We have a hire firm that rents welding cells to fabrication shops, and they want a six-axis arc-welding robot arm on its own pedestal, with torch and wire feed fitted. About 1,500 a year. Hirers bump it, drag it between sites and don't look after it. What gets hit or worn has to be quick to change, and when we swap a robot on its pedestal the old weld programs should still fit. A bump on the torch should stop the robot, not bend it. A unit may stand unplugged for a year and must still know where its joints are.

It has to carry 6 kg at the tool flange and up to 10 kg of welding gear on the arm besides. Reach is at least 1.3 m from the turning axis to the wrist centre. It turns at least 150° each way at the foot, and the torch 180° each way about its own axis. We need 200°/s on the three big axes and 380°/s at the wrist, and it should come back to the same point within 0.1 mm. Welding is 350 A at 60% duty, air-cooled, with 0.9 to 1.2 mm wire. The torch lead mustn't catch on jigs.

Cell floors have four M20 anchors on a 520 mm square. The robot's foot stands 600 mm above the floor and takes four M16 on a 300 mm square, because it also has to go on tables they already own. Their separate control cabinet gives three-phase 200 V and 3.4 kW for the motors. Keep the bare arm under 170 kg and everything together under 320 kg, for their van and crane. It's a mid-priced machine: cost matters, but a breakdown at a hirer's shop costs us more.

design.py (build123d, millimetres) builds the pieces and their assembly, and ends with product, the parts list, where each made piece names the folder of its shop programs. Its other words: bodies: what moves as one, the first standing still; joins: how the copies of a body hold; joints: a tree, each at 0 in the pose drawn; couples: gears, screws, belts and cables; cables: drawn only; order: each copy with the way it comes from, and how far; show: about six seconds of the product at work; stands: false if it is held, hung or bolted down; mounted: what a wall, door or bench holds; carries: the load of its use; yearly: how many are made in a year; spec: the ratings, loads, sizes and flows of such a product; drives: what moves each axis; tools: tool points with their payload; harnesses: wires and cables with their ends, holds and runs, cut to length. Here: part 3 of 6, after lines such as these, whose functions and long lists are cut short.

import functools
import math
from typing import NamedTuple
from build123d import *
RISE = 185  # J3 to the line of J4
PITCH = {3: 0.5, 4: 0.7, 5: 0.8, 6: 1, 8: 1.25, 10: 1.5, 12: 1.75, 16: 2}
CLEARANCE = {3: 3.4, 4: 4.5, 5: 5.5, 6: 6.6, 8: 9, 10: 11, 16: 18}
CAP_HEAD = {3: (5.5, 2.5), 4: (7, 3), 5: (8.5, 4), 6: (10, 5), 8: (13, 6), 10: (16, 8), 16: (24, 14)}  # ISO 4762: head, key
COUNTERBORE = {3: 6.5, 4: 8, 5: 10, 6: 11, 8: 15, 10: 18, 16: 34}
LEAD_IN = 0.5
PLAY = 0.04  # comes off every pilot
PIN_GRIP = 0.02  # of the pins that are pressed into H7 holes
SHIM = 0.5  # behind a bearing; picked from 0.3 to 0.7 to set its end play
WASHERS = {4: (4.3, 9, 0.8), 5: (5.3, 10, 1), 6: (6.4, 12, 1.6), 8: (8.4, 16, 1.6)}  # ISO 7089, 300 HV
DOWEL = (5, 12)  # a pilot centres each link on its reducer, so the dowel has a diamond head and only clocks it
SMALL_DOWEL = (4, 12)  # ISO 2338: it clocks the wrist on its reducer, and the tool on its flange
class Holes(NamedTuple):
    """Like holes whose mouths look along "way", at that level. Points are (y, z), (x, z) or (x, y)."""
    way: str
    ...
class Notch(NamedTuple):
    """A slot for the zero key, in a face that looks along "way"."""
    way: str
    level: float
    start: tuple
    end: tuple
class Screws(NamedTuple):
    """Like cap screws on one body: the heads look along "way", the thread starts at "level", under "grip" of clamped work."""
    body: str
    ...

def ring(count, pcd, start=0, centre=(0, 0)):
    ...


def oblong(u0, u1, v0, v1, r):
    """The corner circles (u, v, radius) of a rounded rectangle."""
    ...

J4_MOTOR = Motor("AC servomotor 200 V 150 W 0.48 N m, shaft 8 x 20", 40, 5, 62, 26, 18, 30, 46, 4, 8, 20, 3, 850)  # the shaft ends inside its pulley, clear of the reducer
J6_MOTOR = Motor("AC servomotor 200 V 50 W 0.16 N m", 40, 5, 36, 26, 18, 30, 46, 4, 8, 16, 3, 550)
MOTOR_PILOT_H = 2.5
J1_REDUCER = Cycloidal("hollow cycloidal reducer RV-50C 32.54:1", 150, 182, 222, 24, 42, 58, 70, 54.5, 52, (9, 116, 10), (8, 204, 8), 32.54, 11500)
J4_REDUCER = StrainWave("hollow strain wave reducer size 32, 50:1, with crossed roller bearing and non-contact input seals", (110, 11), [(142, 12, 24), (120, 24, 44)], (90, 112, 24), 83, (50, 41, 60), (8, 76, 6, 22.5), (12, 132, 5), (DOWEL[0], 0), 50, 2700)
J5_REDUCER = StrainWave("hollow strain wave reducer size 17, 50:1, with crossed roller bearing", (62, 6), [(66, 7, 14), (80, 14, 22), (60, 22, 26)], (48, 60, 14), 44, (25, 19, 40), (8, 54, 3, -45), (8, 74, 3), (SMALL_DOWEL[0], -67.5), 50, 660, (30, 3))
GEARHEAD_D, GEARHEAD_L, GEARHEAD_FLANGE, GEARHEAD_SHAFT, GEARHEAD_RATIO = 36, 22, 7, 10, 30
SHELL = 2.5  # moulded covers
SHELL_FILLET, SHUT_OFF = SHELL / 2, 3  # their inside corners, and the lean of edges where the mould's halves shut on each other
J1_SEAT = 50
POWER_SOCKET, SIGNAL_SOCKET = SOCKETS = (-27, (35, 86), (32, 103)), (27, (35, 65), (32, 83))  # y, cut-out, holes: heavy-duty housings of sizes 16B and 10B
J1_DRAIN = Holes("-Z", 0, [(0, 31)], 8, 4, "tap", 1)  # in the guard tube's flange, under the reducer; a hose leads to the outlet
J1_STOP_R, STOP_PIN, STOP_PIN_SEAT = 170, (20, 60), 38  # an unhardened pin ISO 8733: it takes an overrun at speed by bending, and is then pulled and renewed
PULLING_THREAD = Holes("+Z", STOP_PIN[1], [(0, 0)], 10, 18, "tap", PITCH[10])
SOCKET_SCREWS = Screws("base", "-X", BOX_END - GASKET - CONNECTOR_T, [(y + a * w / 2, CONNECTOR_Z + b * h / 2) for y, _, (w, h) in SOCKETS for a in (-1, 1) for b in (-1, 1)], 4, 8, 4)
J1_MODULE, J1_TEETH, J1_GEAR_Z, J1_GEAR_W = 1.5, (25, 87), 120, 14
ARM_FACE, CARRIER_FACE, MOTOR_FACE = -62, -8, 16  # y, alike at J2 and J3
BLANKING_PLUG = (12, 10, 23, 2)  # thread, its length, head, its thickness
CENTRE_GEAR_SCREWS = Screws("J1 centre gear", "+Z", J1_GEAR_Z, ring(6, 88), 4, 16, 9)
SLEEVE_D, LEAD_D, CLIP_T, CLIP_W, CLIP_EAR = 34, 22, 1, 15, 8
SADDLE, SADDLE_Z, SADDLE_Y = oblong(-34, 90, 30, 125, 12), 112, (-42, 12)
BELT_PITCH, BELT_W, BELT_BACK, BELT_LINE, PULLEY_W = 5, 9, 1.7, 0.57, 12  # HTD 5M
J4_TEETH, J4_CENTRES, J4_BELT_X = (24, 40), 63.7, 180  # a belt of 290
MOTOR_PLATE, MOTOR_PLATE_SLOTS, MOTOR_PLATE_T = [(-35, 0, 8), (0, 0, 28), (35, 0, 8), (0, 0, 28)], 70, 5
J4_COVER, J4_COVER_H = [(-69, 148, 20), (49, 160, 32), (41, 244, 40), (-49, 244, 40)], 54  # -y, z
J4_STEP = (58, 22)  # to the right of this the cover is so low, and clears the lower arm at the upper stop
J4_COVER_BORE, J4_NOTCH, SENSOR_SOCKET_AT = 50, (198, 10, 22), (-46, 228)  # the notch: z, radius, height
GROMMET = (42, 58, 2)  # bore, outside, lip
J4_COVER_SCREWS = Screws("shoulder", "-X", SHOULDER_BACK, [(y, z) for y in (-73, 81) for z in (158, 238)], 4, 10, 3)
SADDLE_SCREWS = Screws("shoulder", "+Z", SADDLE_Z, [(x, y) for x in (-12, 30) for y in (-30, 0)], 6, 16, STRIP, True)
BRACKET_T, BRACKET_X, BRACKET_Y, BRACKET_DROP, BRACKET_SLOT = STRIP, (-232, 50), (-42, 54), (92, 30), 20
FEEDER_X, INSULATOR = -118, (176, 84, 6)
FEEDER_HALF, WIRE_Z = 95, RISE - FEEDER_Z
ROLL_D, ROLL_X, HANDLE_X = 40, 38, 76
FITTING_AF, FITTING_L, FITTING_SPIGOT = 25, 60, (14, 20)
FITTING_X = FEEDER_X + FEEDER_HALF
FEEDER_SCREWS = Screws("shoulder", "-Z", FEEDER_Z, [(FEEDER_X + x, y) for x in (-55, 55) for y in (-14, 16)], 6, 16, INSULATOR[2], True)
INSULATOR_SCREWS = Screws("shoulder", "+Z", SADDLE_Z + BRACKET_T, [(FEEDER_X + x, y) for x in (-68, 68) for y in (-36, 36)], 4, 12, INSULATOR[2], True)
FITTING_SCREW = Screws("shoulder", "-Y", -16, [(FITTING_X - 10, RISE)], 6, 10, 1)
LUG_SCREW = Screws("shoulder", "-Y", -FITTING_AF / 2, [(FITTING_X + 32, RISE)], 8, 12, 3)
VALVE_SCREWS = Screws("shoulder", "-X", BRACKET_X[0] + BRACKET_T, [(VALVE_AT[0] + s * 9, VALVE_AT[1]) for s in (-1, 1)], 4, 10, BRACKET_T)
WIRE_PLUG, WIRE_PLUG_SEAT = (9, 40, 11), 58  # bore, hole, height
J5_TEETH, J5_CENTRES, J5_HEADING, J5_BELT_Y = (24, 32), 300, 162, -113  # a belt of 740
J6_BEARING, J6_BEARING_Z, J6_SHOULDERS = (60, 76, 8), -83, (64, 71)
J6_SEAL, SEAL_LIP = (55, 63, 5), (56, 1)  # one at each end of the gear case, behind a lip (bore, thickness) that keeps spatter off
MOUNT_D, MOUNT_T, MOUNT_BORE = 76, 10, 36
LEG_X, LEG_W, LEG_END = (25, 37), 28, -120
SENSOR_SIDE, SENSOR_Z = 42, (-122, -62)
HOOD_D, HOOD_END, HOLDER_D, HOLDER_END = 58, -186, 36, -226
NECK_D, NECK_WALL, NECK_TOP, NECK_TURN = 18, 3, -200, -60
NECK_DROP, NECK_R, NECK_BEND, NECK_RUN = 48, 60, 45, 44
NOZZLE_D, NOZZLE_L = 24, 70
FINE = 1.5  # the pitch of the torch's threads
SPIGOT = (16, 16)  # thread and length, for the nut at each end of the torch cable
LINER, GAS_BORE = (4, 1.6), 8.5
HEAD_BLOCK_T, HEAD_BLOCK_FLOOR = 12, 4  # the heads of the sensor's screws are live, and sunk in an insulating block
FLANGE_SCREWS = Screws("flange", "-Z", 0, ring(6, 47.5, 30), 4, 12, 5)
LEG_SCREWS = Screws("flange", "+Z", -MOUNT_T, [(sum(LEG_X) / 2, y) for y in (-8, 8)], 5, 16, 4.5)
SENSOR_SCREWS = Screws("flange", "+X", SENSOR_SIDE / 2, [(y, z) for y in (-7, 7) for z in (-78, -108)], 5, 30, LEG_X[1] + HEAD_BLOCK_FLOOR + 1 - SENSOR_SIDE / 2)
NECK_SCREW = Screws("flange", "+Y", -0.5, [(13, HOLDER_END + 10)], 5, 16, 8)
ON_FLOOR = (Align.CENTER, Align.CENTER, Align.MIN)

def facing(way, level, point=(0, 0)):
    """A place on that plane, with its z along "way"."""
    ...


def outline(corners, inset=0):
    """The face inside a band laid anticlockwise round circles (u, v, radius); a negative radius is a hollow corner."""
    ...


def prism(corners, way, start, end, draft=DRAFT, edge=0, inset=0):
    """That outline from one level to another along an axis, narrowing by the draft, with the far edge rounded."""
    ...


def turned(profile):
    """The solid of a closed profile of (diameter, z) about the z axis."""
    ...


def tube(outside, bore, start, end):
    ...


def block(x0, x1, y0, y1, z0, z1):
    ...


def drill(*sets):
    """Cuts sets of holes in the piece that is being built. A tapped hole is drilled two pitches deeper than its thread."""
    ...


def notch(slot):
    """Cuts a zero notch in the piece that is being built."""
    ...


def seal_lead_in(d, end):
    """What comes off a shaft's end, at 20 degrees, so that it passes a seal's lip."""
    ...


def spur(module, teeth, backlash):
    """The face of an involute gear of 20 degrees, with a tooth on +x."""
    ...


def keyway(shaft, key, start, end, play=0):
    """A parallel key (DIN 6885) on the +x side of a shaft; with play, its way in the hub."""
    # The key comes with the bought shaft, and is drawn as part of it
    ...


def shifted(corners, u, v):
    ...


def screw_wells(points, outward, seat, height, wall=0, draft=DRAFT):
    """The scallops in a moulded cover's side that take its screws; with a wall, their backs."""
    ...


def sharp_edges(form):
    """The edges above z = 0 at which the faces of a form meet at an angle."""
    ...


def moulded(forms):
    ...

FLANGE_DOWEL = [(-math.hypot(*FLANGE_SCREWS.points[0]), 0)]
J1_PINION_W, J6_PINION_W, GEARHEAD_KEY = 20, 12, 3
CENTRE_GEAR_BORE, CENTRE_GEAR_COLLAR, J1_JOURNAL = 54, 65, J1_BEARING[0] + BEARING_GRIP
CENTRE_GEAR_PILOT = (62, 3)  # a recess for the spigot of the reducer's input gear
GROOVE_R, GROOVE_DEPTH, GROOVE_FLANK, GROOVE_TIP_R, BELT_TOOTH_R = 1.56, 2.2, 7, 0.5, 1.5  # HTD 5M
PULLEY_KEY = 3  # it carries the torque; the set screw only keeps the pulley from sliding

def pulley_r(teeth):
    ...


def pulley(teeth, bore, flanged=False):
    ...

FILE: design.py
def make_j4_pulley():
    return pulley(J4_TEETH[1], J4_REDUCER.shaft[0])


def make_j5_pulley():
    return pulley(J5_TEETH[1], J5_REDUCER.shaft[0])

def make_belt(teeth, centres):
    """A toothed belt from the large pulley at the origin to the small one on +x."""
    wheels = [(0, 0, pulley_r(teeth[1]) + 0.02), (centres, 0, pulley_r(teeth[0]) + 0.02)]
    with BuildPart() as belt:
        with BuildSketch():
            add(outline(wheels, -BELT_BACK))
            add(outline(wheels), mode=Mode.SUBTRACT)
            for span in outline(wheels, 0.5).edges().filter_by(GeomType.LINE):
                with Locations(*(span @ (s / span.length) for s in range(16, int(span.length) - 12, BELT_PITCH))):
                    Circle(BELT_TOOTH_R)
        extrude(amount=BELT_W / 2, both=True)
    return belt.part


MOTOR_PLATE_HOLES = [Holes("+Z", MOTOR_PLATE_T, ring(4, J4_MOTOR.pcd, 45), 4, MOTOR_PLATE_T, "tap", PITCH[4])]


def make_motor_plate():
    with BuildPart() as plate:
        with BuildSketch():
            add(outline(MOTOR_PLATE))
            Circle(J4_MOTOR.pilot / 2 + 0.15, mode=Mode.SUBTRACT)
            with GridLocations(MOTOR_PLATE_SLOTS, 0, 2, 1):  # slots to tension the belt
                SlotCenterToCenter(4, CLEARANCE[4], rotation=90, mode=Mode.SUBTRACT)
        extrude(amount=MOTOR_PLATE_T)
        drill(*MOTOR_PLATE_HOLES)
    return plate.part


@functools.cache
def j4_cover_forms():
    points = [(-y, z) for y, z in J4_COVER_SCREWS.points]
    wells = (points, [0 if u > 0 else 180 for u, _ in points], J4_COVER_SCREWS.grip, J4_COVER_H)
    z, radius, height = J4_NOTCH
    step = oblong(J4_STEP[0], 150, 60, 360, 10)
    with BuildPart() as outside:
        add(prism(J4_COVER, "Z", 0, J4_COVER_H, 4, 12))
        add(prism(step, "Z", J4_COVER_H + 1, J4_STEP[1], 4, 3), mode=Mode.SUBTRACT)
        fillet(sharp_edges(outside.part), SHELL_FILLET + SHELL)
        add(screw_wells(*wells), mode=Mode.SUBTRACT)
    with BuildPart() as room:
        add(prism(J4_COVER, "Z", 0, J4_COVER_H - SHELL, 4, 12 - SHELL, SHELL))
        add(prism(step, "Z", J4_COVER_H + 1, J4_STEP[1] - SHELL, 4, 3 + SHELL, -SHELL), mode=Mode.SUBTRACT)
        add(screw_wells(*wells, SHELL), mode=Mode.SUBTRACT)
        fillet(sharp_edges(room.part), SHELL_FILLET)
        add([prism([(*p, 2.4)], "Z", 0, J4_COVER_SCREWS.grip + 1) for p in points])
        add([prism([(*p, d / 2 + 0.1)], "Z", J4_COVER_H - SHELL - 1, J4_COVER_H + 1) for p, d in (((0, RISE), J4_COVER_BORE), (SENSOR_SOCKET_AT, 12.2))])
        add(prism([(z, -20, radius + 2), (z, height - radius, radius)], "X", -100, -70, 0))  # the feeder's leads leave here
        add(outside.part, mode=Mode.INTERSECT)
    return outside.part, room.part


def make_j4_cover():
    return moulded(j4_cover_forms())


# ================================================================ feeder mounting
BRACKET_R = 4
BRACKET_SIDE = (BRACKET_X[0] + 16, BRACKET_X[1])  # the stiffening flange on the left
BRACKET_END = (BRACKET_Y[0], BRACKET_Y[1] - 12)  # the rear flange, which carries the gas valve
BRACKET_TAPS = [Holes("+Z", BRACKET_T, INSULATOR_SCREWS.points, 4, BRACKET_T, "tap", PITCH[4])]


def make_feeder_bracket():
    (x0, x1), (y0, y1), outer = BRACKET_X, BRACKET_Y, BRACKET_R + BRACKET_T
    with BuildPart() as bracket:
        with BuildSketch():
            Polygon((x0 + outer, y0), (x1, y0), (x1, y1 - outer), (x0 + outer, y1 - outer), align=None)
            with Locations(*SADDLE_SCREWS.points):  # the feeder shifts 10 each way
                SlotCenterToCenter(BRACKET_SLOT, CLEARANCE[6], mode=Mode.SUBTRACT)
            with Locations(*FEEDER_SCREWS.points):  # air round the heads of the live screws
                Circle(10, mode=Mode.SUBTRACT)
        extrude(amount=BRACKET_T)
        flanges = [(Plane((x0 + outer, BRACKET_END[0], 0), x_dir=(-1, 0, 0), z_dir=(0, 1, 0)), BRACKET_END), (Plane((BRACKET_SIDE[0], y1 - outer, 0), x_dir=(0, 1, 0), z_dir=(1, 0, 0)), BRACKET_SIDE)]
        for (plane, span), drop in zip(flanges, BRACKET_DROP):
            with BuildSketch(plane):
                with BuildLine():
                    bend = CenterArc((0, -BRACKET_R), BRACKET_R + BRACKET_T / 2, 90, -90)
                    Line(bend @ 1, ((bend @ 1).X, -drop))
                trace(line_width=BRACKET_T)
            extrude(amount=span[1] - span[0])
        drill(*BRACKET_TAPS, Holes("-X", x0, shifted(VALVE_SCREWS.points, 0, -SADDLE_Z), CLEARANCE[4], BRACKET_T))
    return bracket.part


INSULATOR_HOLES = [Holes("+Z", INSULATOR[2], shifted(s.points, -FEEDER_X, 0), CLEARANCE[s.size], INSULATOR[2]) for s in (FEEDER_SCREWS, INSULATOR_SCREWS)]


def make_feeder_insulator():
    with BuildPart() as plate:
        Box(*INSULATOR, align=ON_FLOOR)
        drill(*INSULATOR_HOLES)
    return plate.part


LINER_D, LUG_Z, GAS_Z = 5, LUG_SCREW.points[0][0] - FITTING_X, 50
CAPILLARY = (1.6, LINER_D - 0.04, 60)  # bore, outside, length: soldered in, it leads the wire and shuts the gas off from the lug's hole and the feeder
FITTING_END, FITTING_RELIEF, FITTING_CHAMBER = FITTING_L + SPIGOT[1], (14, 3), GAS_Z - 4  # the cable's liner is centred behind the gas chamber
FITTING_HOLES = [Holes("-Y", -FITTING_AF / 2, [(0, LUG_Z)], 8, FITTING_AF + 3, "tap", PITCH[8]), Holes("+Y", FITTING_AF / 2, [(0, GAS_Z)], 5, 12, "tap", PITCH[5])]


def liner_way(start, step, end):
    """A bore in which the gas flows round the liner, narrowing in a drill's point to the one that centres it."""
    point = step + math.copysign(0.3 * (GAS_BORE - LINER_D), end - start)
    return turned([(0, start), (GAS_BORE, start), (GAS_BORE, step), (LINER_D, point), (LINER_D, end), (0, end)])


def make_power_fitting():
    with BuildPart() as fitting:
        with BuildSketch():
            RegularPolygon(FITTING_AF / 2, 6, major_radius=False)
        extrude(amount=FITTING_L)
        add(tube(FITTING_SPIGOT[0] - PLAY, 0, -FITTING_SPIGOT[1], 0))
        chamfer(fitting.edges().sort_by(Axis.Z)[0], LEAD_IN)
        add([tube(FITTING_RELIEF[0], 0, FITTING_L, FITTING_END - 2), tube(SPIGOT[0], 0, FITTING_L + FITTING_RELIEF[1], FITTING_END)])  # for the torch cable's nut
        chamfer(fitting.edges().sort_by(Axis.Z)[-1], 1)
        add(liner_way(FITTING_END, FITTING_CHAMBER, -FITTING_SPIGOT[1]), mode=Mode.SUBTRACT)
        drill(*FITTING_HOLES)
    return fitting.part


# ================================================================ torch
MOUNT_LIP = 2
MOUNT_NOTCH = Notch("+Z", MOUNT_LIP, (MOUNT_D / 2 - 5, 0), (MOUNT_D / 2 + 3, 0))
MOUNT_HOLES = [FLANGE_SCREWS.sunk(-MOUNT_T), FLANGE_SCREWS.clear(), Holes("-Z", -MOUNT_T, FLANGE_DOWEL, SMALL_DOWEL[0] + 0.02, MOUNT_T + 1, "fit"), LEG_SCREWS.sunk(MOUNT_LIP), LEG_SCREWS.clear()]


def make_torch_mount():
    with BuildPart() as mount:
        add(tube(MOUNT_D, MOUNT_BORE, -MOUNT_T, MOUNT_LIP))
        add(tube(J6_SEAL[0] + PLAY, 0, 0, MOUNT_LIP), mode=Mode.SUBTRACT)
        rims = mount.edges().filter_by(GeomType.CIRCLE).group_by(Axis.Z)
        chamfer(rims[0] + rims[-1], LEAD_IN)
        drill(*MOUNT_HOLES)
        notch(MOUNT_NOTCH)
    return mount.part


BUSH = (5.2, 7, 10, 1, 19)  # bore, outside, collar, its thickness, length: it reaches through the bracket into both insulators
LEG_HOLES = [LEG_SCREWS.tapped(), Holes("+X", LEG_X[1], SENSOR_SCREWS.points, BUSH[1], LEG_X[1] - LEG_X[0])]


def make_torch_bracket():
    with BuildPart() as leg:
        add(block(*LEG_X, -LEG_W / 2, LEG_W / 2, LEG_END, -MOUNT_T))
        drill(*LEG_HOLES)
    return leg.part


SPACER_T, SPACER_Z = LEG_X[0] - SENSOR_SIDE / 2, -93
SPACER_HOLES = [Holes("+Z", SPACER_T, shifted(SENSOR_SCREWS.points, 0, -SPACER_Z), BUSH[1], SPACER_T)]
SPACER = (32, 52, SPACER_T)


def make_sensor_insulator():
    with BuildPart() as plate:
        Box(*SPACER, align=ON_FLOOR)
        drill(*SPACER_HOLES)
    return plate.part


HEAD_BLOCK_HOLES = [Holes("+Z", HEAD_BLOCK_T, SPACER_HOLES[0].points, BUSH[2] + 0.5, HEAD_BLOCK_T - HEAD_BLOCK_FLOOR, "flat"), SPACER_HOLES[0]._replace(level=HEAD_BLOCK_FLOOR, depth=HEAD_BLOCK_FLOOR)]


def make_head_insulator():
    with BuildPart() as cover:
        Box(*SPACER[:2], HEAD_BLOCK_T, align=ON_FLOOR)
        drill(*HEAD_BLOCK_HOLES)
    return cover.part


NECK_THREAD, NECK_TAPPED, NECK_SLEEVE = 14, 20, 1
NECK_PIN, NECK_PIN_Z = (3, 6), -18  # it stands in a slot of the holder, so that every neck points the same way
NECK_PIN_HOLE = Holes("-X", -NECK_D / 2, [(0, NECK_PIN_Z)], NECK_PIN[0], NECK_WALL + 1, "fit")
NECK_END = Pos(NECK_R, 0, -NECK_DROP) * Rot(0, -NECK_BEND, 0) * Pos(-NECK_R, 0, -NECK_RUN) * Rot(180, 0, 0)  # its z points to the work


def along_neck(d, bore, top=0, beyond=0):
    """A tube on the neck's middle line, from a height to so far beyond the neck's end."""
    with BuildPart() as bent:
        with BuildLine(Plane.XZ):
            Line((0, top), (0, -NECK_DROP))
            bend = CenterArc((NECK_R, -NECK_DROP), NECK_R, 180, NECK_BEND)
            Line(bend @ 1, bend @ 1 + (bend % 1) * (NECK_RUN + beyond))
        with BuildSketch(Plane.XY.offset(top)):
            Circle(d / 2)
            Circle(bore / 2, mode=Mode.SUBTRACT)
        sweep()
    return bent.part


def make_torch_neck():
    with BuildPart() as neck:
        add(along_neck(NECK_D, NECK_D - 2 * NECK_WALL))
        chamfer([face.outer_wire().edge() for face in neck.faces().filter_by(GeomType.PLANE)], LEAD_IN)
        add(NECK_END * tube(NECK_THREAD, 0, -NECK_TAPPED, 0), mode=Mode.SUBTRACT)
        drill(NECK_PIN_HOLE)
    return neck.part


def make_neck_sleeve():
    return along_neck(NECK_D + 2 * NECK_SLEEVE, NECK_D, HOLDER_END - NECK_TOP, DIFFUSER_COLLAR)


def make_neck_liner():
    """It ends on the contact tip. The cable's nut clamps its head, whose flats let the gas by."""
    seat = SENSOR_Z[1] + SPIGOT[1] - NECK_TOP
    with BuildPart() as liner:
        add(along_neck(*LINER, seat, DIFFUSER_L - TIP_STUB))
        add(tube(13, LINER[1], seat, seat + 2) & block(-7, 7, -2.1, 2.1, seat, seat + 2))
    return liner.part


def flats(across, start, end):
    """What is milled off a round piece for a spanner."""
    return [block(-10, 10, y, y + 5, start, end) for y in (across / 2, -across / 2 - 5)]


INSULATOR_THREAD, NOZZLE_THREAD, SLEEVE_L, SLEEVE_COLLAR = 14, 20, 28, 8
DIFFUSER_D, DIFFUSER_L, DIFFUSER_STUB, DIFFUSER_COLLAR, DIFFUSER_CHAMBER = 12, 62, 16, 4, 42
TIP_D, TIP_L, TIP_STUB, TIP_THREAD, WIRE_BORE = 8, 20, 8, 6, 1.3
TIP_FLATS, DIFFUSER_FLATS = (7, 0, 5), (10, DIFFUSER_L - 8, DIFFUSER_L)  # across, from, to
DIFFUSER_RELIEF, INSULATOR_RELIEF, NOZZLE_RELIEF, TIP_RELIEF = (12, 3), (12, 3), (18, 3), (4.7, 2)  # diameter, width
TIP_SEAT = Holes("+Z", DIFFUSER_L, [(0, 0)], TIP_THREAD, TIP_STUB + 2, "tap", PITCH[TIP_THREAD])
DIFFUSER_HOLES = [Holes(way, DIFFUSER_D / 2 * (1 if way[0] == "+" else -1), [(0, 38)], 2.5, DIFFUSER_D / 2 - 1) for way in ("+X", "-X", "+Y", "-Y")]


def make_gas_diffuser():
    with BuildPart() as diffuser:
        add([tube(d, LINER_D, 0, end) for d, end in ((NECK_D, DIFFUSER_COLLAR), (INSULATOR_THREAD, DIFFUSER_COLLAR + SLEEVE_L), (DIFFUSER_D, DIFFUSER_L))])
        add(tube(NECK_THREAD, LINER_D, -DIFFUSER_STUB, 0))
        add([tube(NECK_D, DIFFUSER_RELIEF[0], -DIFFUSER_RELIEF[1], 0), tube(NECK_D, INSULATOR_RELIEF[0], DIFFUSER_COLLAR, DIFFUSER_COLLAR + INSULATOR_RELIEF[1])], mode=Mode.SUBTRACT)
        rims = diffuser.edges().filter_by(GeomType.CIRCLE).group_by(Axis.Z)
        chamfer([rim.sort_by(SortBy.RADIUS)[-1] for rim in (rims[0], rims[-1])], 1)
        add([liner_way(-DIFFUSER_STUB, DIFFUSER_CHAMBER, DIFFUSER_L), *flats(*DIFFUSER_FLATS)], mode=Mode.SUBTRACT)
        drill(TIP_SEAT, *DIFFUSER_HOLES)
    return diffuser.part


TIP_PROFILE = [(5, TIP_L), (TIP_D, TIP_L - 8), (TIP_D, 0), (TIP_THREAD, 0), (TIP_THREAD, 0.7 - TIP_STUB), (TIP_RELIEF[0], -TIP_STUB)]
TIP_LEAD = (2.5, 1)  # the wire's lead-in: diameter, depth


def make_contact_tip():
    with BuildPart() as tip:
        lead, floor = TIP_LEAD[0], TIP_LEAD[1] - TIP_STUB
        add(turned([(WIRE_BORE, TIP_L), *TIP_PROFILE, (lead, -TIP_STUB), (lead, floor), (WIRE_BORE, floor + 0.3 * (lead - WIRE_BORE))]))
        add([tube(TIP_THREAD, TIP_RELIEF[0], -TIP_RELIEF[1], 0), *flats(*TIP_FLATS)], mode=Mode.SUBTRACT)
    return tip.part


SLEEVE_BORE = Holes("+Z", SLEEVE_L, [(0, 0)], INSULATOR_THREAD, SLEEVE_L, "tap", FINE)


def make_nozzle_insulator():
    with BuildPart() as sleeve:
        add([tube(NOZZLE_D + 2, 0, 0, SLEEVE_COLLAR), tube(NOZZLE_THREAD, 0, 0, SLEEVE_L)])
        rims = sleeve.edges().filter_by(GeomType.CIRCLE).group_by(Axis.Z)
        chamfer(rims[0] + rims[-1], 1)
        add(tube(NOZZLE_D, NOZZLE_RELIEF[0], SLEEVE_COLLAR, SLEEVE_COLLAR + NOZZLE_RELIEF[1]), mode=Mode.SUBTRACT)
        drill(SLEEVE_BORE)
    return sleeve.part


NOZZLE_KNEE, NOZZLE_MOUTH, NOZZLE_BORE = NOZZLE_L - 22, 16, NOZZLE_THREAD - FINE
NOZZLE_PROFILE = [(NOZZLE_BORE, 0), (NOZZLE_D, 0), (NOZZLE_D, NOZZLE_KNEE), (NOZZLE_MOUTH + 3, NOZZLE_L), (NOZZLE_MOUTH, NOZZLE_L), (NOZZLE_MOUTH, NOZZLE_KNEE + 3), (NOZZLE_BORE, NOZZLE_KNEE - 2)]
NOZZLE_SEAT = Holes("-Z", 0, [(0, 0)], NOZZLE_THREAD, SLEEVE_L - SLEEVE_COLLAR + 3, "tap", FINE)


def make_nozzle():
    with BuildPart() as nozzle:
        add(turned(NOZZLE_PROFILE))
        drill(NOZZLE_SEAT)
    return nozzle.part


# ================================================================ standard parts
def hexagon(across, start, end):
    return Solid.extrude(Face(Wire.make_polygon([(*p, start) for p in ring(6, across / math.cos(math.pi / 6))])), (0, 0, end - start))


@functools.cache
def make_screw(size, length):
    head, key = CAP_HEAD[size]
    with BuildPart() as screw:
        add(turned([(0, -length), (0.8 * size, -length), (size, 0.1 * size - length), (size, 0), (head, 0), (head, 0.9 * size), (head - 0.2 * size, size), (0, size)]))
        add(hexagon(key, 0.45 * size, size), mode=Mode.SUBTRACT)
    return screw.part


def make_set_screw(size, length):
    with BuildPart() as screw:
        add(turned([(0, -length), (0.6 * size, -length), (size, 0.2 * size - length), (size, 0), (0, 0)]))
        add(hexagon(size / 2, -0.4 * size, 0), mode=Mode.SUBTRACT)
    return screw.part


def make_ring(bore, outside, width):
    """A washer or a tube."""
    with BuildPart() as piece:
        add(tube(outside, bore, 0, width))
    return piece.part


@functools.cache
def make_washer(size):
    return make_ring(*WASHERS[size])


def make_dowel(d, length):
    with BuildPart() as pin:
        Cylinder(d / 2, length, align=ON_FLOOR)
        chamfer(pin.edges().filter_by(GeomType.CIRCLE), d / 10)
    return pin.part


def make_stop_pin():
    with BuildPart() as pin:
        add(make_dowel(STOP_PIN[0] + PIN_GRIP, STOP_PIN[1]))
        split(bisect_by=Plane.YZ.offset(STOP_PIN[0] / 2 - 0.3), keep=Keep.BOTTOM)  # the flat vents the blind hole
        drill(PULLING_THREAD)
    return pin.part


def make_locating_pin(d, length, grip=PIN_GRIP, diamond=False):
    """The lower half is pressed in, the upper has play. A diamond pin bears only on its two lands, along y."""
    shank, head = d + grip, d - 0.02
    with BuildPart() as pin:
        add(turned([(0, 0), (0.9 * d, 0), (shank, d / 10), (shank, length / 2), (head, length / 2), (head, length - d / 2), (0.6 * d, length), (0, length)]))
        if diamond:
            with BuildSketch(Plane.XY.offset(length / 2)):
                Circle(d)
                Polygon((0.4 * d, 0), (0, 0.7 * d), (-0.4 * d, 0), (0, -0.7 * d), mode=Mode.SUBTRACT)
            extrude(amount=length, mode=Mode.SUBTRACT)
    return pin.part


def make_shim(bearing):
    return make_ring(bearing[1] - 6, bearing[1] - 0.2, SHIM)


def ball_track(bore, outside, width, play=0):
    return Pos(0, 0, width / 2) * Solid.make_torus((bore + outside) / 4, 0.14 * (outside - bore) + play)


def make_inner_ring(bore, outside, width):
    with BuildPart() as piece:
        add(tube(bore + 0.35 * (outside - bore), bore, 0, width))
        add(ball_track(bore, outside, width, 0.02), mode=Mode.SUBTRACT)
    return piece.part


def make_outer_ring(bore, outside, width):
    """With the balls and their seals, which stand back from the faces."""
    inner, race = bore + 0.35 * (outside - bore) + 0.06, outside - 0.3 * (outside - bore)
    with BuildPart() as piece:
        add([tube(outside, race, 0, width), tube(outside, inner, 0.3, width - 0.3), ball_track(bore, outside, width)])
    return piece.part


def make_roller_ring(outer):
    """A ring of the crossed roller of J6. The rollers are drawn with the outer ring, as one band"""
    bore, outside, width = J6_BEARING
    pitch, half = (bore + outside) / 2 - 1, 2.5 + 0.03 * (not outer)
    rollers = turned([(pitch - 2 * half, width / 2), (pitch, width / 2 - half), (pitch + 2 * half, width / 2), (pitch, width / 2 + half)])
    with BuildPart() as piece:
        add(tube(outside, pitch + 1, 0, width) if outer else tube(pitch - 1, bore, 0, width))
        add(rollers, mode=Mode.ADD if outer else Mode.SUBTRACT)
    return piece.part


def make_lip_seal(shaft, outside, width):
    with BuildPart() as seal:
        add(turned([(outside, 0), (outside, width), (shaft + 1, width), (shaft - 0.1, 1.5), (shaft + 1, 0), (shaft + 3, 0), (shaft + 4, width - 2), (outside - 3, width - 2), (outside - 3, 0)]))
    return seal.part


CORD, CORD_GROOVE = 2, (2.7, 1.55)


def make_o_ring(bore):
    with BuildPart() as seal:
        Torus((bore + CORD) / 2, CORD / 2)
    return seal.part


def o_ring_groove(bore, face, way):
    return tube(bore + CORD + CORD_GROOVE[0], bore + CORD - CORD_GROOVE[0], *sorted((face, face + way * CORD_GROOVE[1])))


def make_clip(d):
    with BuildPart() as clip:
        with BuildSketch(Plane.YZ):
            Rectangle(d / 2 + CLIP_EAR + 6, 2 * CLIP_T, align=Align.MIN)
            with Locations((0, d / 2 + CLIP_T)):
                Circle(d / 2 + CLIP_T)
                Circle(d / 2, mode=Mode.SUBTRACT)
        extrude(amount=CLIP_W / 2, both=True)
        drill(Holes("+Z", 2 * CLIP_T, [(0, d / 2 + CLIP_EAR)], 5.3, 2 * CLIP_T))
    return clip.part


def make_grommet():
    bore, outside, lip = GROMMET
    with BuildPart() as grommet:
        add(tube(outside, bore, -SHELL - lip, lip))
        fillet(grommet.edges().filter_by(GeomType.CIRCLE), 1)
        add(tube(outside + 1, J4_COVER_BORE - 0.2, -SHELL, 0), mode=Mode.SUBTRACT)
    return grommet.part


def make_wire_plug():
    """Its two lips take up the scatter of the cast hole. It is slit to go round the harness; the slit is drawn shut"""
    bore, hole, height = WIRE_PLUG
    lips = [point for z in (-2, -7) for point in ((hole - 1, z), (hole + 2, z - 2.5), (hole - 1, z - 3))]
    with BuildPart() as plug:
        add(turned([(bore, 0), (hole - 2, 0), *lips, (hole - 1, -height), (hole - 12, -height), (bore, -2)]))
    return plug.part


def make_insulating_bush(sizes):
    bore, outside, collar, thick, length = sizes
    with BuildPart() as bush:
        add([tube(collar, bore, 0, thick), tube(outside - 0.1, bore, -length, 0)])
    return bush.part


POST_L, LONG_POST_L, POST_AF = 22, 40, 7


def make_tie_post(length):
    with BuildPart() as post:
        add([hexagon(POST_AF, 0, length), tube(4, 0, -6, 0)])
    return post.part


def make_fitting(thread, stub, across, height, bore):
    """A gland, hose fitting or panel socket: thread, hexagon and round body."""
    with BuildPart() as fitting:
        add([tube(thread, 0, -stub, 0), hexagon(across, 0, 4), tube(across - 1, 0, 0, height)])
        chamfer(fitting.edges().sort_by(Axis.Z)[-1], 0.8)
        add(tube(bore, 0, -stub, height), mode=Mode.SUBTRACT)
    return fitting.part


def make_nut(thread, across, height):
    with BuildPart() as nut:
        add(hexagon(across, 0, height))
        add(tube(thread, 0, 0, height), mode=Mode.SUBTRACT)
    return nut.part


def make_grease_nipple():
    with BuildPart() as nipple:
        add([turned([(0, -5.5), (8, -5.5), (8, 3), (4.5, 5), (6.5, 7), (6.5, 8), (3.5, 10), (0, 10)]), hexagon(9, 0, 3)])
    return nipple.part


def make_blanking_plug():
    thread, length, head, thick = BLANKING_PLUG
    with BuildPart() as plug:
        add([tube(thread, 0, -length, 0), tube(head, 0, 0, thick)])
        add(hexagon(5, -3, thick), mode=Mode.SUBTRACT)
    return plug.part


ELBOW = (27, 16)  # drop, reach


def make_drain_elbow():
    drop, out = ELBOW
    with BuildPart() as elbow:
        add([tube(J1_DRAIN.d, 0, -J1_DRAIN.depth, 0), hexagon(12, 0, drop - 8), tube(11, 0, 0, drop + 6), facing("-X", 0, (0, drop)) * tube(10, 0, 0, out)])
        add([tube(5.5, 0, -J1_DRAIN.depth, drop + 3), facing("-X", 0, (0, drop)) * tube(5, 0, 0, out)], mode=Mode.SUBTRACT)
    return elbow.part


def contacts(module, middle, *rows):
    """The contacts of one insert by name, each (u, v, diameter). A row is count, spacing, v and diameter."""
    places = [(spacing * (k - (count - 1) / 2), middle + v, d) for count, spacing, v, d in rows for k in range(count)]
    return {f"{module}{k}": place for k, place in enumerate(places, 1)}


# Modules A and B have three contacts of 40 A and four of 10 A, C has eight of 16 A, D seventeen of 10 A.
MODULE_PITCH, HEAVY_MODULE = 14.7, ((3, 10, 2.5, 4), (4, 8, -4.5, 1.6))
POWER_CONTACTS = (contacts("A", 1.5 * MODULE_PITCH, *HEAVY_MODULE) | contacts("B", 0.5 * MODULE_PITCH, *HEAVY_MODULE)
                  | contacts("C", -0.5 * MODULE_PITCH, (4, 7, 3, 2.5), (4, 7, -3, 2.5)) | contacts("D", -1.5 * MODULE_PITCH, (6, 5, 4, 1.6), (5, 5, 0, 1.6), (6, 5, -4, 1.6)))
EARTH_CONTACTS = contacts("PE", 0, (1, 0, -37, 4), (1, 0, 37, 4))
SIGNAL_CONTACTS = contacts("", 0, *((6, 5, 8 * row, 1.6) for row in range(-3, 4)))
SOCKET_W, SOCKET_H, INSERT_H, CONTACT_L = 43, 29, 17, 9


def socket_housing(socket):
    """Its lever swings out to +x, and is drawn as part of it"""
    _, (w, h), holes = socket
    side, end = SOCKET_W / 2, holes[1] / 2 - 5
    with BuildPart() as housing:
        with BuildSketch():
            RectangleRounded(SOCKET_W, holes[1] + 10, 4)
            with GridLocations(*holes, 2, 2):
                Circle(CLEARANCE[4] / 2, mode=Mode.SUBTRACT)
        extrude(amount=SOCKET_SCREWS.grip)
        add(prism(oblong(-side, side, -end, end, 4), "Z", 0, SOCKET_H, 0))
        add(prism(oblong(-w / 2, w / 2, -h / 2, h / 2, 2), "Z", 0, -4, 0, inset=0.5))
        add(prism(oblong(-w / 2, w / 2, -h / 2, h / 2, 2), "Z", INSERT_H, SOCKET_H, 0), mode=Mode.SUBTRACT)
        grip = (side + 9, SOCKET_H + 6, 4)
        add([prism([(0, INSERT_H, 7), grip], "Y", y, y + 1, 0) for y in (-end - 1, end)] + [prism([grip], "Y", -end, end, 0, inset=0.5)])
    return housing.part


def make_power_socket():
    with BuildPart() as socket:
        add(socket_housing(POWER_SOCKET))
        for places, lead in ((POWER_CONTACTS, 0), (EARTH_CONTACTS, 2.5)):
            add([Pos(u, v) * tube(d, 0, INSERT_H, INSERT_H + CONTACT_L + lead) for u, v, d in places.values()])
    return socket.part


def make_signal_socket():
    with BuildPart() as socket:
        add([socket_housing(SIGNAL_SOCKET), block(-15, 15, -27, 27, INSERT_H, INSERT_H + CONTACT_L)])
        add([Pos(u, v) * tube(d, 0, INSERT_H, SOCKET_H) for u, v, d in SIGNAL_CONTACTS.values()], mode=Mode.SUBTRACT)
    return socket.part


# ================================================================ servomotors: the flange is z = 0, the shaft points to +z, the sockets to +x
def motor_sockets(motor):
    """Where the mouths of the power socket and of the encoder socket lie."""
    if motor.side == 40:
        return [(motor.side / 2 + 7, 0, -motor.stator - z) for z in (6, 19)]
    angled = power_plug(motor)[2]
    return [(motor.side / 2 + (20 if angled else 16), angled, -motor.stator - motor.brake / 2), (motor.side / 2 - 1, 0, -motor.stator - motor.brake - motor.encoder / 2)]


def power_plug(motor):
    """The plug of a large motor, the diameter of its socket, and how far that reaches sideways if it is angled."""
    return ("M23 6", 25, 20) if motor.side >= 100 else ("M17 7", 21, 0)


def motor_section(motor, relieved=True):
    with BuildSketch() as section:
        Rectangle(motor.side, motor.side)
        chamfer(section.vertices(), 0.06 * motor.side)
        if relieved:
            with PolarLocations(motor.pcd / 2 + 10, 4, 45):
                SlotCenterToCenter(20, COUNTERBORE[motor.screw] + 0.5, mode=Mode.SUBTRACT)
    return section.sketch


def make_stator(motor):
    with BuildPart() as stator:
        extrude(motor_section(motor), -motor.stator)
        add(prism(oblong(-motor.side / 2, motor.side / 2, -motor.side / 2, motor.side / 2, 0.07 * motor.side), "Z", 0, -motor.flange, 0))
        add(tube(motor.pilot - PLAY, 0, 0, MOTOR_PILOT_H))
        add([tube(0.45 * motor.side + 1, 0, -motor.stator, -motor.flange), tube(motor.shaft + 4.06, 0, -motor.flange, MOTOR_PILOT_H)], mode=Mode.SUBTRACT)
        drill(Holes("+Z", 0, ring(4, motor.pcd, 45), CLEARANCE[motor.screw], motor.flange))
    return stator.part


def shaft_end(motor):
    size = 5 if motor.shaft < 20 else 6
    return Holes("+Z", motor.reach, [(0, 0)], size, 16, "tap", PITCH[size])


def make_rotor(motor, shoulder=MOTOR_PILOT_H + 1):
    """Shaft, magnets, brake disc and code disc."""
    back = -motor.stator - motor.brake
    with BuildPart() as rotor:
        add([tube(motor.shaft - 0.02, 0, back - 8, motor.reach), tube(motor.shaft + 4, 0, back, shoulder), tube(0.45 * motor.side, 0, 3 - motor.stator, -motor.flange - 3)])
        add([tube(0.55 * motor.side, 0, -motor.stator - 6, -motor.stator - 3), tube(0.4 * motor.side, 0, back - 8, back - 6)])
        chamfer(rotor.edges().sort_by(Axis.Z)[-1], LEAD_IN)
        if motor.key:
            add(keyway(motor.shaft, motor.key, shoulder + 2, motor.reach - 2))
        if motor.shaft > 10:
            drill(shaft_end(motor))
    return rotor.part


def make_brake(motor):
    back = -motor.stator - motor.brake
    with BuildPart() as brake:
        extrude(Pos(0, 0, back) * motor_section(motor), motor.brake)
        for x, y, z in motor_sockets(motor)[:2 if motor.side == 40 else 1]:
            d = power_plug(motor)[1]
            socket = [prism([(0, z, d / 2 - 2)], "X", 0, x, 0), prism([(x, z, d / 2)], "Y", y, -d / 2 - 2, 0, 3)] if y else [prism([(0, z, d / 2)], "X", 0, x, 0)]
            add(block(0, x, -6, 6, z - 5, z + 5) if motor.side == 40 else [block(0, motor.side / 2 + 6, -14, 14, z - 14, z + 14), *socket])
        add([tube(0.55 * motor.side + 2, 0, -motor.stator - 6.3, -motor.stator), tube(motor.shaft + 4.06, 0, back, -motor.stator)], mode=Mode.SUBTRACT)
    return brake.part


def make_encoder(motor):
    back, half = -motor.stator - motor.brake, 0.43 * motor.side
    with BuildPart() as encoder:
        add(prism(oblong(-half, half, -half, half, 0.75 * half), "Z", back, back - motor.encoder, 2, 0.06 * motor.side))
        if motor.side > 40:
            x, _, z = motor_sockets(motor)[1]
            add(facing("+X", 0, (0, z)) * tube(14, 0, 0, x))
        add(tube(0.6 * motor.side, 0, back - 10, back), mode=Mode.SUBTRACT)
    return encoder.part


# ================================================================ cycloidal reducers: the carrier's face is z = 0
CARRIER_PLATE, DISC_T, HOLD_PLATE, MAIN_BEARING_W, CRANK_D = 18, 9, 38, 9, 12


def reducer_holes(reducer):
    """The carrier's threads, and the holes in the case's flange."""
    (n, pcd, size), (m, circle, small) = reducer.carrier_screws, reducer.case_screws
    thick = reducer.flange_to - reducer.flange_from
    case = Holes("+Z", reducer.flange_to, ring(m, circle, 22.5), CLEARANCE[small], thick) if reducer is J1_REDUCER else Holes("+Z", reducer.flange_to, ring(m, circle), small, thick, "tap", PITCH[small])
    return Holes("-Z", 0, ring(n, pcd), size, CARRIER_PLATE, "tap", PITCH[size]), case


def make_reducer_case(reducer):
    with BuildPart() as case:
        add([tube(reducer.body, reducer.carrier + 2, 5, reducer.flange_to), tube(reducer.body - PLAY, reducer.carrier + 2, 5, reducer.length)])
        add(tube(reducer.flange, reducer.body - 2, reducer.flange_from, reducer.flange_to))
        groove = reducer.flange_to + 2.5
        add(tube(reducer.body, reducer.body - 2 * CORD_GROOVE[1], groove, groove + CORD_GROOVE[0]), mode=Mode.SUBTRACT)
        drill(reducer_holes(reducer)[1], Holes("+Z", reducer.flange_to, [reducer.case_dowel()], DOWEL[0], 7, "fit"))
    return case.part


def make_carrier(reducer):
    """Both plates, and the three posts between them."""
    seat, top = reducer.carrier - 10, HOLD_PLATE + MAIN_BEARING_W
    with BuildPart() as carrier:
        add([tube(reducer.carrier - PLAY, reducer.bore, 0, CARRIER_PLATE - MAIN_BEARING_W), tube(seat, reducer.bore, 0, CARRIER_PLATE)])
        drill(reducer_holes(reducer)[0], Holes("-Z", 0, [reducer.carrier_dowel()], DOWEL[0], 7, "fit"))
        add(o_ring_groove(reducer.bore + 8, 0, 1), mode=Mode.SUBTRACT)  # between the grease and the screws
        add([Pos(*p) * tube(12, 0, CARRIER_PLATE, top) for p in ring(3, 2 * reducer.crank_r, 20)])
        add(tube(seat, reducer.bore, HOLD_PLATE, top))
        drill(Holes("+Z", top, reducer.cranks, CRANK_D, top - MAIN_BEARING_W, "flat"))
    return carrier.part


def make_crankshaft(reducer):
    """With its spur gear, and the collar between the two discs."""
    top = HOLD_PLATE + MAIN_BEARING_W
    with BuildPart() as crank:
        add([tube(CRANK_D - 0.06, 0, MAIN_BEARING_W + 0.1, top + 3), tube(CRANK_D + 3, 0, CARRIER_PLATE + DISC_T + 0.1, HOLD_PLATE - DISC_T - 0.1)])
        add(tube(2 * reducer.crank_r - reducer.sun - 0.2, 0, top + 2, top + 9))
    return crank.part


def make_main_bearing(reducer):
    return make_ring(reducer.carrier - 9.94, reducer.carrier + 2, MAIN_BEARING_W - 0.05)


def make_cycloid_disc(reducer):
    with BuildPart() as disc:
        with BuildSketch():
            with Locations((0.6, 0)):
                Circle(reducer.carrier / 2)
                with PolarLocations(reducer.carrier / 2 + 1, 39):
                    Circle(reducer.carrier / 36, mode=Mode.SUBTRACT)
            Circle(reducer.bore / 2 + 1, mode=Mode.SUBTRACT)
            for start, d in ((20, 15), (100, CRANK_D)):
                with PolarLocations(reducer.crank_r, 3, start):
                    Circle(d / 2, mode=Mode.SUBTRACT)
        extrude(amount=DISC_T)
    return disc.part


SUN_HOLES = CENTRE_GEAR_SCREWS._replace(level=J1_GEAR_Z - J1_SEAT).tapped(8)


def make_j1_sun():
    """The hollow input gear of the J1 reducer, which runs in the carrier."""
    top, plate = SUN_HOLES.level, HOLD_PLATE + MAIN_BEARING_W
    with BuildPart() as sun:
        add([tube(d, CENTRE_GEAR_BORE + 2, start, end) for d, start, end in ((J1_REDUCER.bore - 0.06, HOLD_PLATE, plate + 1), (J1_REDUCER.bore + 6, plate + 0.05, plate + 1.5), (J1_REDUCER.sun, plate, top), (98, top - 8, top))])
        add(tube(CENTRE_GEAR_PILOT[0] - 0.01, CENTRE_GEAR_BORE + 2, top, top + CENTRE_GEAR_PILOT[1] - 0.5))
        drill(SUN_HOLES)
    return sun.part


INPUT_GEAR_END = MOTOR_FACE - CARRIER_FACE + HOLD_PLATE + MAIN_BEARING_W + 10


def make_input_gear(reducer, motor, seal):
    """It comes with the reducer, and is drawn as it sits on the motor."""
    start = MOTOR_PILOT_H + 1
    with BuildPart() as gear:
        add([tube(seal[0], 0, start, motor.reach + 6), tube(reducer.sun, 0, start, INPUT_GEAR_END)])
        add(seal_lead_in(seal[0], motor.reach + 6), mode=Mode.SUBTRACT)
        add([tube(motor.shaft, 0, start, motor.reach + 1), keyway(motor.shaft, motor.key, start, motor.reach, 0.02), tube(CLEARANCE[shaft_end(motor).d], 0, start, INPUT_GEAR_END)], mode=Mode.SUBTRACT)
    return gear.part


# ================================================================ strain wave reducers: the output face is z = 0, the input lies toward -z
def wave_holes(reducer):
    (n, pcd, size, first), (m, circle, small) = reducer.output_screws, reducer.case_screws
    _, start, end = max(reducer.case)
    return Holes("+Z", 0, ring(n, pcd, first), size, reducer.output[1] + 2, "tap", PITCH[size]), Holes("+Z", -start, ring(m, circle), CLEARANCE[small], end - start)


def make_circular_spline(reducer):
    back = reducer.case[-1][2]
    with BuildPart() as case:
        add([tube(d - PLAY, reducer.shaft[0] + 0.06, -end, -start) for d, start, end in reducer.case])
        add([tube(reducer.bearing[1], 0, -reducer.bearing[2], 0), tube(reducer.spline + 1, 0, 3 - back, 0)], mode=Mode.SUBTRACT)
        drill(wave_holes(reducer)[1])
    return case.part


def make_crossed_roller(reducer):
    return make_ring(reducer.bearing[0] + 0.06, reducer.bearing[1], reducer.bearing[2] - reducer.case[0][1])


def make_flexspline(reducer):
    (d, thick), back = reducer.output, reducer.case[-1][2]
    with BuildPart() as cup:
        add([tube(d - PLAY, reducer.shaft[1] - 1.9, -thick, 0), tube(reducer.bearing[0], reducer.shaft[1], 0.1 - reducer.bearing[2], -1)])
        add(tube(reducer.spline, reducer.spline - 1.5, 4 - back, -1))
        add(tube(reducer.shaft[0] + 0.06, 0, -back, -3), mode=Mode.SUBTRACT)
        if reducer.spigot:
            add(tube(reducer.spigot[0] - 0.02, reducer.shaft[1] - 1.9, 0, reducer.spigot[1]))
        drill(wave_holes(reducer)[0], Holes("+Z", 0, [reducer.dowel_at], reducer.dowel[0] + 0.02, 7, "fit"))
    return cup.part


def make_wave_generator(reducer):
    (outside, bore, end), back = reducer.shaft, reducer.case[-1][2]
    with BuildPart() as generator:
        add([tube(outside - 0.02, 0, -end, -3.1), keyway(outside, PULLEY_KEY, -back - PULLEY_W - 1, -back - 3)])
        add(tube(bore, 0, -end, 0), mode=Mode.SUBTRACT)
        with BuildSketch(Plane.XY.offset(3.1 - back)):
            Ellipse(reducer.spline / 2 - 0.8, reducer.spline / 2 - 1.6)
            Circle(bore / 2, mode=Mode.SUBTRACT)
        extrude(amount=reducer.spline / 7)
    return generator.part

GEARHEAD_HOLES = Holes("-Z", 0, ring(4, J6_MOTOR.pcd, 45), 4, GEARHEAD_FLANGE, "tap", PITCH[4])
GEARHEAD_END = GEARHEAD_FLANGE + GEARHEAD_L
GEARHEAD_TIP = Holes("+Z", GEARHEAD_END + 2.5 + J6_PINION_W, [(0, 0)], 4, 10, "tap", PITCH[4])


def make_gearhead_case():
    """The J6 gearhead; its face for the motor is z = 0."""
    half = J6_MOTOR.side / 2
    with BuildPart() as case:
        add([prism(oblong(-half, half, -half, half, 3), "Z", 0, GEARHEAD_FLANGE, 0), tube(GEARHEAD_D - PLAY, 0, 0, GEARHEAD_END)])
        add([tube(J6_MOTOR.pilot, 0, 0, 22), tube(14.06, 0, 0, GEARHEAD_END)], mode=Mode.SUBTRACT)
        drill(GEARHEAD_HOLES)
    return case.part


def make_gearhead_input():
    with BuildPart() as cam:
        add(tube(26, J6_MOTOR.shaft, MOTOR_PILOT_H + 1, J6_MOTOR.reach + 1))
        add(keyway(J6_MOTOR.shaft, J6_MOTOR.key, 0, 20, 0.02), mode=Mode.SUBTRACT)
    return cam.part


def make_gearhead_output():
    with BuildPart() as cup:
        add([tube(28.5, 27, 6, 18), tube(28.5, 0, J6_MOTOR.reach + 1.1, 21.9), tube(14, 0, 20, GEARHEAD_END + 3), tube(GEARHEAD_SHAFT - 0.02, 0, 20, GEARHEAD_TIP.level)])
        add(keyway(GEARHEAD_SHAFT, GEARHEAD_KEY, GEARHEAD_END + 4, GEARHEAD_TIP.level - 1))
        drill(GEARHEAD_TIP)
    return cup.part


# ================================================================ wire feeder, bought: the middle of its foot is the origin
FEEDER_WALL, FEEDER_H, FEEDER_MOTOR = (10, 24), 134, (22, 100, 66, 160)  # the motor: x, z, diameter, end
FEED_MODULE, FEED_TEETH = 1, (36, 40)  # the drive gear stands between the lower rolls
ROLLS = Holes("-Y", FEEDER_WALL[0], [(x, WIRE_Z + z) for x in (-ROLL_X, ROLL_X) for z in (-ROLL_D / 2, ROLL_D / 2)], 8, FEEDER_WALL[1] - FEEDER_WALL[0])
HANDLES = Holes("+Z", WIRE_Z + 36, [(x, -3) for x in (-HANDLE_X, HANDLE_X)], 8, 16, "tap", PITCH[8])
ROLL_HUB, ROLL_FACE, ROLL_GAP = 10, 17, 0.8  # wire of 0.9 to 1.2 lifts the upper rolls
FEED_BACKLASH = 0.15
# Each upper roll rides on a hinged arm. The spring under its handle presses with 87 N, which is 205 N on the wire
ARM_PIVOT, ARM_PIVOT_D, PRESSURE_ARM_T, ARM_TIP = (10, 106), 6, 8, (HANDLES.level + 2, HANDLES.level + 8)
PRESSURE_SPRING = {"wire": 1.8, "outer": 12.5, "active_coils": 4, "free_length": 20, "fitted_length": 16}
FEED_SHAFT_AT, FEED_SHAFT, FEED_KEY, FEED_CASE_END = (0, WIRE_Z - ROLL_D / 2), 10, 3, 60
FEEDER_SOCKET = (FEEDER_MOTOR[0], FEEDER_MOTOR[3] - 40, FEEDER_MOTOR[1] - FEEDER_MOTOR[2] / 2 - 11)
# The frame is at welding voltage. A plate, three bushes and a drive gear of laminate keep it from the motor's case and shaft
MOTOR_INSULATOR, MOTOR_INSULATOR_T, MOTOR_EAR_T, MOTOR_BUSH = [(-26, 22, 10), (26, 22, 10), (*FEEDER_MOTOR[:2], 36), (-26, 125, 10)], 3, 5, (5.2, 7, 12, 1.5, 7.5)
FEED_MOTOR_SCREWS = Screws("feeder", "+Y", FEEDER_WALL[1], [(-24, 23), (24, 23), (-24, 124)], 5, 20, MOTOR_INSULATOR_T + MOTOR_EAR_T + MOTOR_BUSH[3])
MOTOR_BUSH_HOLES = Holes("+Y", FEED_MOTOR_SCREWS.seat - MOTOR_BUSH[3], FEED_MOTOR_SCREWS.points, MOTOR_BUSH[1], MOTOR_INSULATOR_T + MOTOR_EAR_T)
FEED_GEAR_SCREW = Screws("feeder", "-Y", 0, [FEED_SHAFT_AT], 5, 12, 3)
ROLL_SCREWS = Screws("feeder", "-Y", FEEDER_WALL[0] - ROLL_FACE, ROLLS.points, 6, 10, 0, True)
GUARD_SCREWS = Screws("feeder", "+Y", FEEDER_WALL[0], [(x, FEEDER_H - 9) for x in (-54, 54)], 4, 25, FEEDER_WALL[1] - FEEDER_WALL[0])
FEEDER_HOLES = [Holes("-Z", 0, shifted(FEEDER_SCREWS.points, -FEEDER_X, 0), 6, 9, "tap", PITCH[6]), Holes("-Y", FITTING_SCREW.level, [(FEEDER_HALF - 10, WIRE_Z)], 6, 10, "tap", PITCH[6]),
                ROLLS._replace(points=ROLLS.points[::2]), ROLLS._replace(points=[FEED_SHAFT_AT], d=FEED_SHAFT + 8), HANDLES, FEED_MOTOR_SCREWS.tapped()]
HUB_HOLE, GUARD_HOLES = Holes("+Z", ROLL_FACE - 0.2, [(0, 0)], 6, 11, "tap", PITCH[6]), Holes("-Z", 0, GUARD_SCREWS.points, 4, 13, "tap", PITCH[4])


def make_feeder_frame():
    face, back = FEEDER_WALL[0], FEEDER_WALL[0] + PRESSURE_ARM_T
    with BuildPart() as frame:
        add([block(-66, 66, -24, 28, 0, 12), prism(oblong(-FEEDER_HALF, FEEDER_HALF, 10, FEEDER_H, 14), "Y", *FEEDER_WALL, 0)])
        add([block(-60, 60, face, back + 2, WIRE_Z + 8, 116), block(-90, 90, face, back + 2, HANDLES.level, 116)], mode=Mode.SUBTRACT)  # the arms swing here
        add(block(-9, 9, -3, face, WIRE_Z, WIRE_Z + 7).fuse(facing("+X", -16, (0, WIRE_Z)) * tube(7, 0, 0, 32)))  # the guide between the pairs of rolls
        for side in (-1, 1):  # the inlet's and the outlet's block, and each arm's pivot
            add(prism(oblong(*sorted((side * 64, side * FEEDER_HALF)), WIRE_Z - 18, HANDLES.level, 4), "Y", FEEDER_WALL[1], FITTING_SCREW.level, 0))
            add([prism([(side * ARM_PIVOT[0], ARM_PIVOT[1], d / 2)], "Y", back + 2, y, 0) for d, y in ((ARM_PIVOT_D - PLAY, face), (ARM_PIVOT_D + 4, back))])
        add(facing("-X", -FEEDER_HALF, (0, WIRE_Z)) * hexagon(19, 0, 14).fuse(tube(14, 0, 0, 44)))
        drill(Holes("+X", FEEDER_HALF, [(0, WIRE_Z)], FITTING_SPIGOT[0], FITTING_SPIGOT[1] + 1), Holes("+X", FEEDER_HALF, [(0, WIRE_Z)], 3, 250), GUARD_SCREWS.clear(), *FEEDER_HOLES)
        drill(Holes("+Y", FEEDER_WALL[1], ROLLS.points[::2], ROLLS.d + 4, FEEDER_WALL[1] - back, "flat"))
    return frame.part


def make_pressure_arm(side):
    face, (low, high) = FEEDER_WALL[0], ARM_TIP
    with BuildPart() as arm:
        add(prism([(*ROLLS.points[3], 10), (62, low - 8, -8), (HANDLE_X + 4, low + 3, 3), (*ARM_PIVOT, 7)], "Y", face, face + PRESSURE_ARM_T, 0))
        add(block(HANDLE_X - 9, HANDLE_X + 9, -12, face + PRESSURE_ARM_T, low, high))
        drill(ROLLS, ROLLS._replace(points=[ARM_PIVOT], d=ARM_PIVOT_D), Holes("+Z", high, HANDLES.points, CLEARANCE[8], high - low))
        if side < 0:
            mirror(about=Plane.YZ, mode=Mode.REPLACE)
    return arm.part


def make_roll_gear():
    """With its journal, and the ring that keeps it in."""
    back = -PRESSURE_ARM_T - 0.1
    with BuildPart() as gear:
        extrude(Pos(0, 0, 1) * spur(FEED_MODULE, FEED_TEETH[1], FEED_BACKLASH), 5)
        add([tube(20, 0, 0, 6.5), tube(ROLL_HUB - PLAY, 0, 0, HUB_HOLE.level), tube(ROLLS.d - PLAY, 0, back, 0), tube(ROLLS.d + 3, 0, back - 1, back)])
        drill(HUB_HOLE)
    return gear.part


def make_feed_roll():
    with BuildPart() as roll:
        add(tube(ROLL_D, ROLL_HUB, 6.5, ROLL_FACE))
        add(tube(ROLL_D + 1, ROLL_D - ROLL_GAP, 9.4, 10.6), mode=Mode.SUBTRACT)
    return roll.part


FEED_GEAR_BORE = FEEDER_WALL[0] - FEED_GEAR_SCREW.level
FEED_SHAFT_END = Holes("+Z", FEED_GEAR_BORE, [(0, 0)], 5, 11, "tap", PITCH[5])


def make_feed_gear():
    top = FEED_GEAR_BORE + FEED_GEAR_SCREW.grip
    with BuildPart() as gear:
        extrude(Pos(0, 0, 1) * spur(FEED_MODULE, FEED_TEETH[0], FEED_BACKLASH), 5)
        add(tube(20, 0, 1, top))
        add([tube(CLEARANCE[5], 0, 0, top), tube(FEED_SHAFT, 0, 0, FEED_GEAR_BORE), keyway(FEED_SHAFT, FEED_KEY, 0, FEED_GEAR_BORE, 0.02)], mode=Mode.SUBTRACT)
    return gear.part


def make_feed_shaft():
    with BuildPart() as shaft:
        add([tube(FEED_SHAFT - 0.02, 0, FEEDER_WALL[0] - FEED_CASE_END + 6, FEED_GEAR_BORE), keyway(FEED_SHAFT, FEED_KEY, 1, FEED_GEAR_BORE - 1)])
        drill(FEED_SHAFT_END)
    return shaft.part


def make_pressure_handle():
    seat = ARM_TIP[1] - HANDLES.level + PRESSURE_SPRING["fitted_length"]
    with BuildPart() as handle:
        add([tube(8, 0, -12, seat), Pos(0, 0, seat) * turned([(0, 0), (15, 0), (15, 16), (21, 18), (21, 43), (17, 46), (0, 46)])])
        with Locations((0, 0, seat + 36)), PolarLocations(12, 8):
            Cylinder(3, 32, mode=Mode.SUBTRACT)
    return handle.part


def make_feeder_motor():
    """With its gear case and its socket."""
    x, z, d, end = FEEDER_MOTOR
    face = FEEDER_WALL[1] + MOTOR_INSULATOR_T
    with BuildPart() as motor:
        add(prism([(x, z, d / 2 + 1), (*FEED_SHAFT_AT, 22)], "Y", face, FEED_CASE_END, 0))
        add(facing("+Y", 0, (x, z)) * turned([(0, face), (d, face), (d, end - 26), (d - 14, end - 24), (d - 16, end), (0, end)]))
        add([prism([(*root, 12), (*ear, 7)], "Y", face, face + MOTOR_EAR_T, 0) for root, ear in zip((FEED_SHAFT_AT, FEED_SHAFT_AT, (x, z)), FEED_MOTOR_SCREWS.points)])
        add(Pos(FEEDER_SOCKET) * tube(21, 0, 0, 20))
        drill(MOTOR_BUSH_HOLES, Holes("-Y", face, [FEED_SHAFT_AT], FEED_SHAFT, FEED_CASE_END - face - 6, "flat"))
    return motor.part


def make_motor_insulator():
    with BuildPart() as plate:
        add(prism(MOTOR_INSULATOR, "Y", FEEDER_WALL[1], FEEDER_WALL[1] + MOTOR_INSULATOR_T, 0))
        drill(MOTOR_BUSH_HOLES, MOTOR_BUSH_HOLES._replace(points=[FEED_SHAFT_AT], d=FEED_SHAFT + 1))
    return plate.part


def make_feeder_guard():
    with BuildPart() as guard:
        add(prism(oblong(-63, 63, 13, FEEDER_H, 10), "Z", 0, 38, 1, 6))
        add(prism(oblong(-63, 63, 13, FEEDER_H, 10), "Z", 0, 36, 1, 4, 2), mode=Mode.SUBTRACT)
        add(block(-70, 70, WIRE_Z - 5, WIRE_Z + 5, 0, 15), mode=Mode.SUBTRACT)
        add([Pos(*p) * tube(10, 0, 0, 36.5) for p in GUARD_HOLES.points])
        drill(GUARD_HOLES)
    return guard.part


VALVE_HOLES = Holes("-Z", 0, [(-9, 0), (9, 0)], 4, 8, "tap", PITCH[4])


def make_gas_valve():
    with BuildPart() as valve:
        add([block(-15, 15, -13, 13, 0, 24), block(-14, 14, -12, 12, 24, 56), facing("+X", -25, (0, 16)) * tube(12, 0, 0, 50)])
        drill(VALVE_HOLES, Holes("+X", 25, [(0, 16)], 3, 50))
    return valve.part


# ================================================================ shock sensor, bought: drawn under the tool flange
def make_sensor_body():
    half = SENSOR_SIDE / 2
    with BuildPart() as body:
        add(prism([(-5, -5, 16), (half - 3, 3 - half, 3), (half - 3, half - 3, 3), (-5, 5, 16)], "Z", *SENSOR_Z, 0))
        add([tube(SPIGOT[0], 0, SENSOR_Z[1], SENSOR_Z[1] + SPIGOT[1]), tube(HOLDER_D + 4, 0, HOOD_END + 8, SENSOR_Z[0])])
        add([Pos(*p) * tube(5, 0, SENSOR_Z[1], SENSOR_Z[1] + 3) for p in ring(6, 35, 30)])
        add(tube(GAS_BORE, 0, HOOD_END, 0), mode=Mode.SUBTRACT)
        drill(SENSOR_SCREWS.tapped())
    return body.part


def make_sensor_hood():
    top = SENSOR_Z[0] - 4
    with BuildPart() as hood:
        add(turned([(HOLDER_D + 4, top), (HOOD_D - 4, top), (HOOD_D, top - 3), (HOOD_D, top - 24), (HOOD_D - 8, top - 29), (HOOD_D, top - 35), (HOOD_D - 3, HOOD_END + 6),
                    (HOOD_D - 9, HOOD_END), (HOLDER_D, HOOD_END), (HOLDER_D, HOOD_END + 3), (HOOD_D - 12, HOOD_END + 3), (HOOD_D - 12, top - 4), (HOLDER_D + 4, top - 4)]))
    return hood.part


def make_torch_holder():
    with BuildPart() as holder:
        add(tube(HOLDER_D, GAS_BORE, HOLDER_END, HOOD_END + 8))
        half = NECK_PIN[0] / 2 + 0.01
        add([block(0, HOLDER_D, -0.5, 0.5, HOLDER_END, NECK_TOP - 4), Rot(0, 0, NECK_TURN) * block(-12.5, 0, -half, half, HOLDER_END, NECK_TOP + NECK_PIN_Z + 3)], mode=Mode.SUBTRACT)
        drill(Holes("-Z", HOLDER_END, [(0, 0)], NECK_D + 0.02, NECK_TOP - HOLDER_END, "fit"), NECK_SCREW.sunk(HOLDER_D / 2), NECK_SCREW.clear(), NECK_SCREW.tapped(16))
    return holder.part


CABLE_NUT = (24, 44)  # across the flats and the barrel, length
CABLE_NUT_THREAD = Holes("-Z", 0, [(0, 0)], SPIGOT[0], SPIGOT[1] + 2, "tap", FINE)
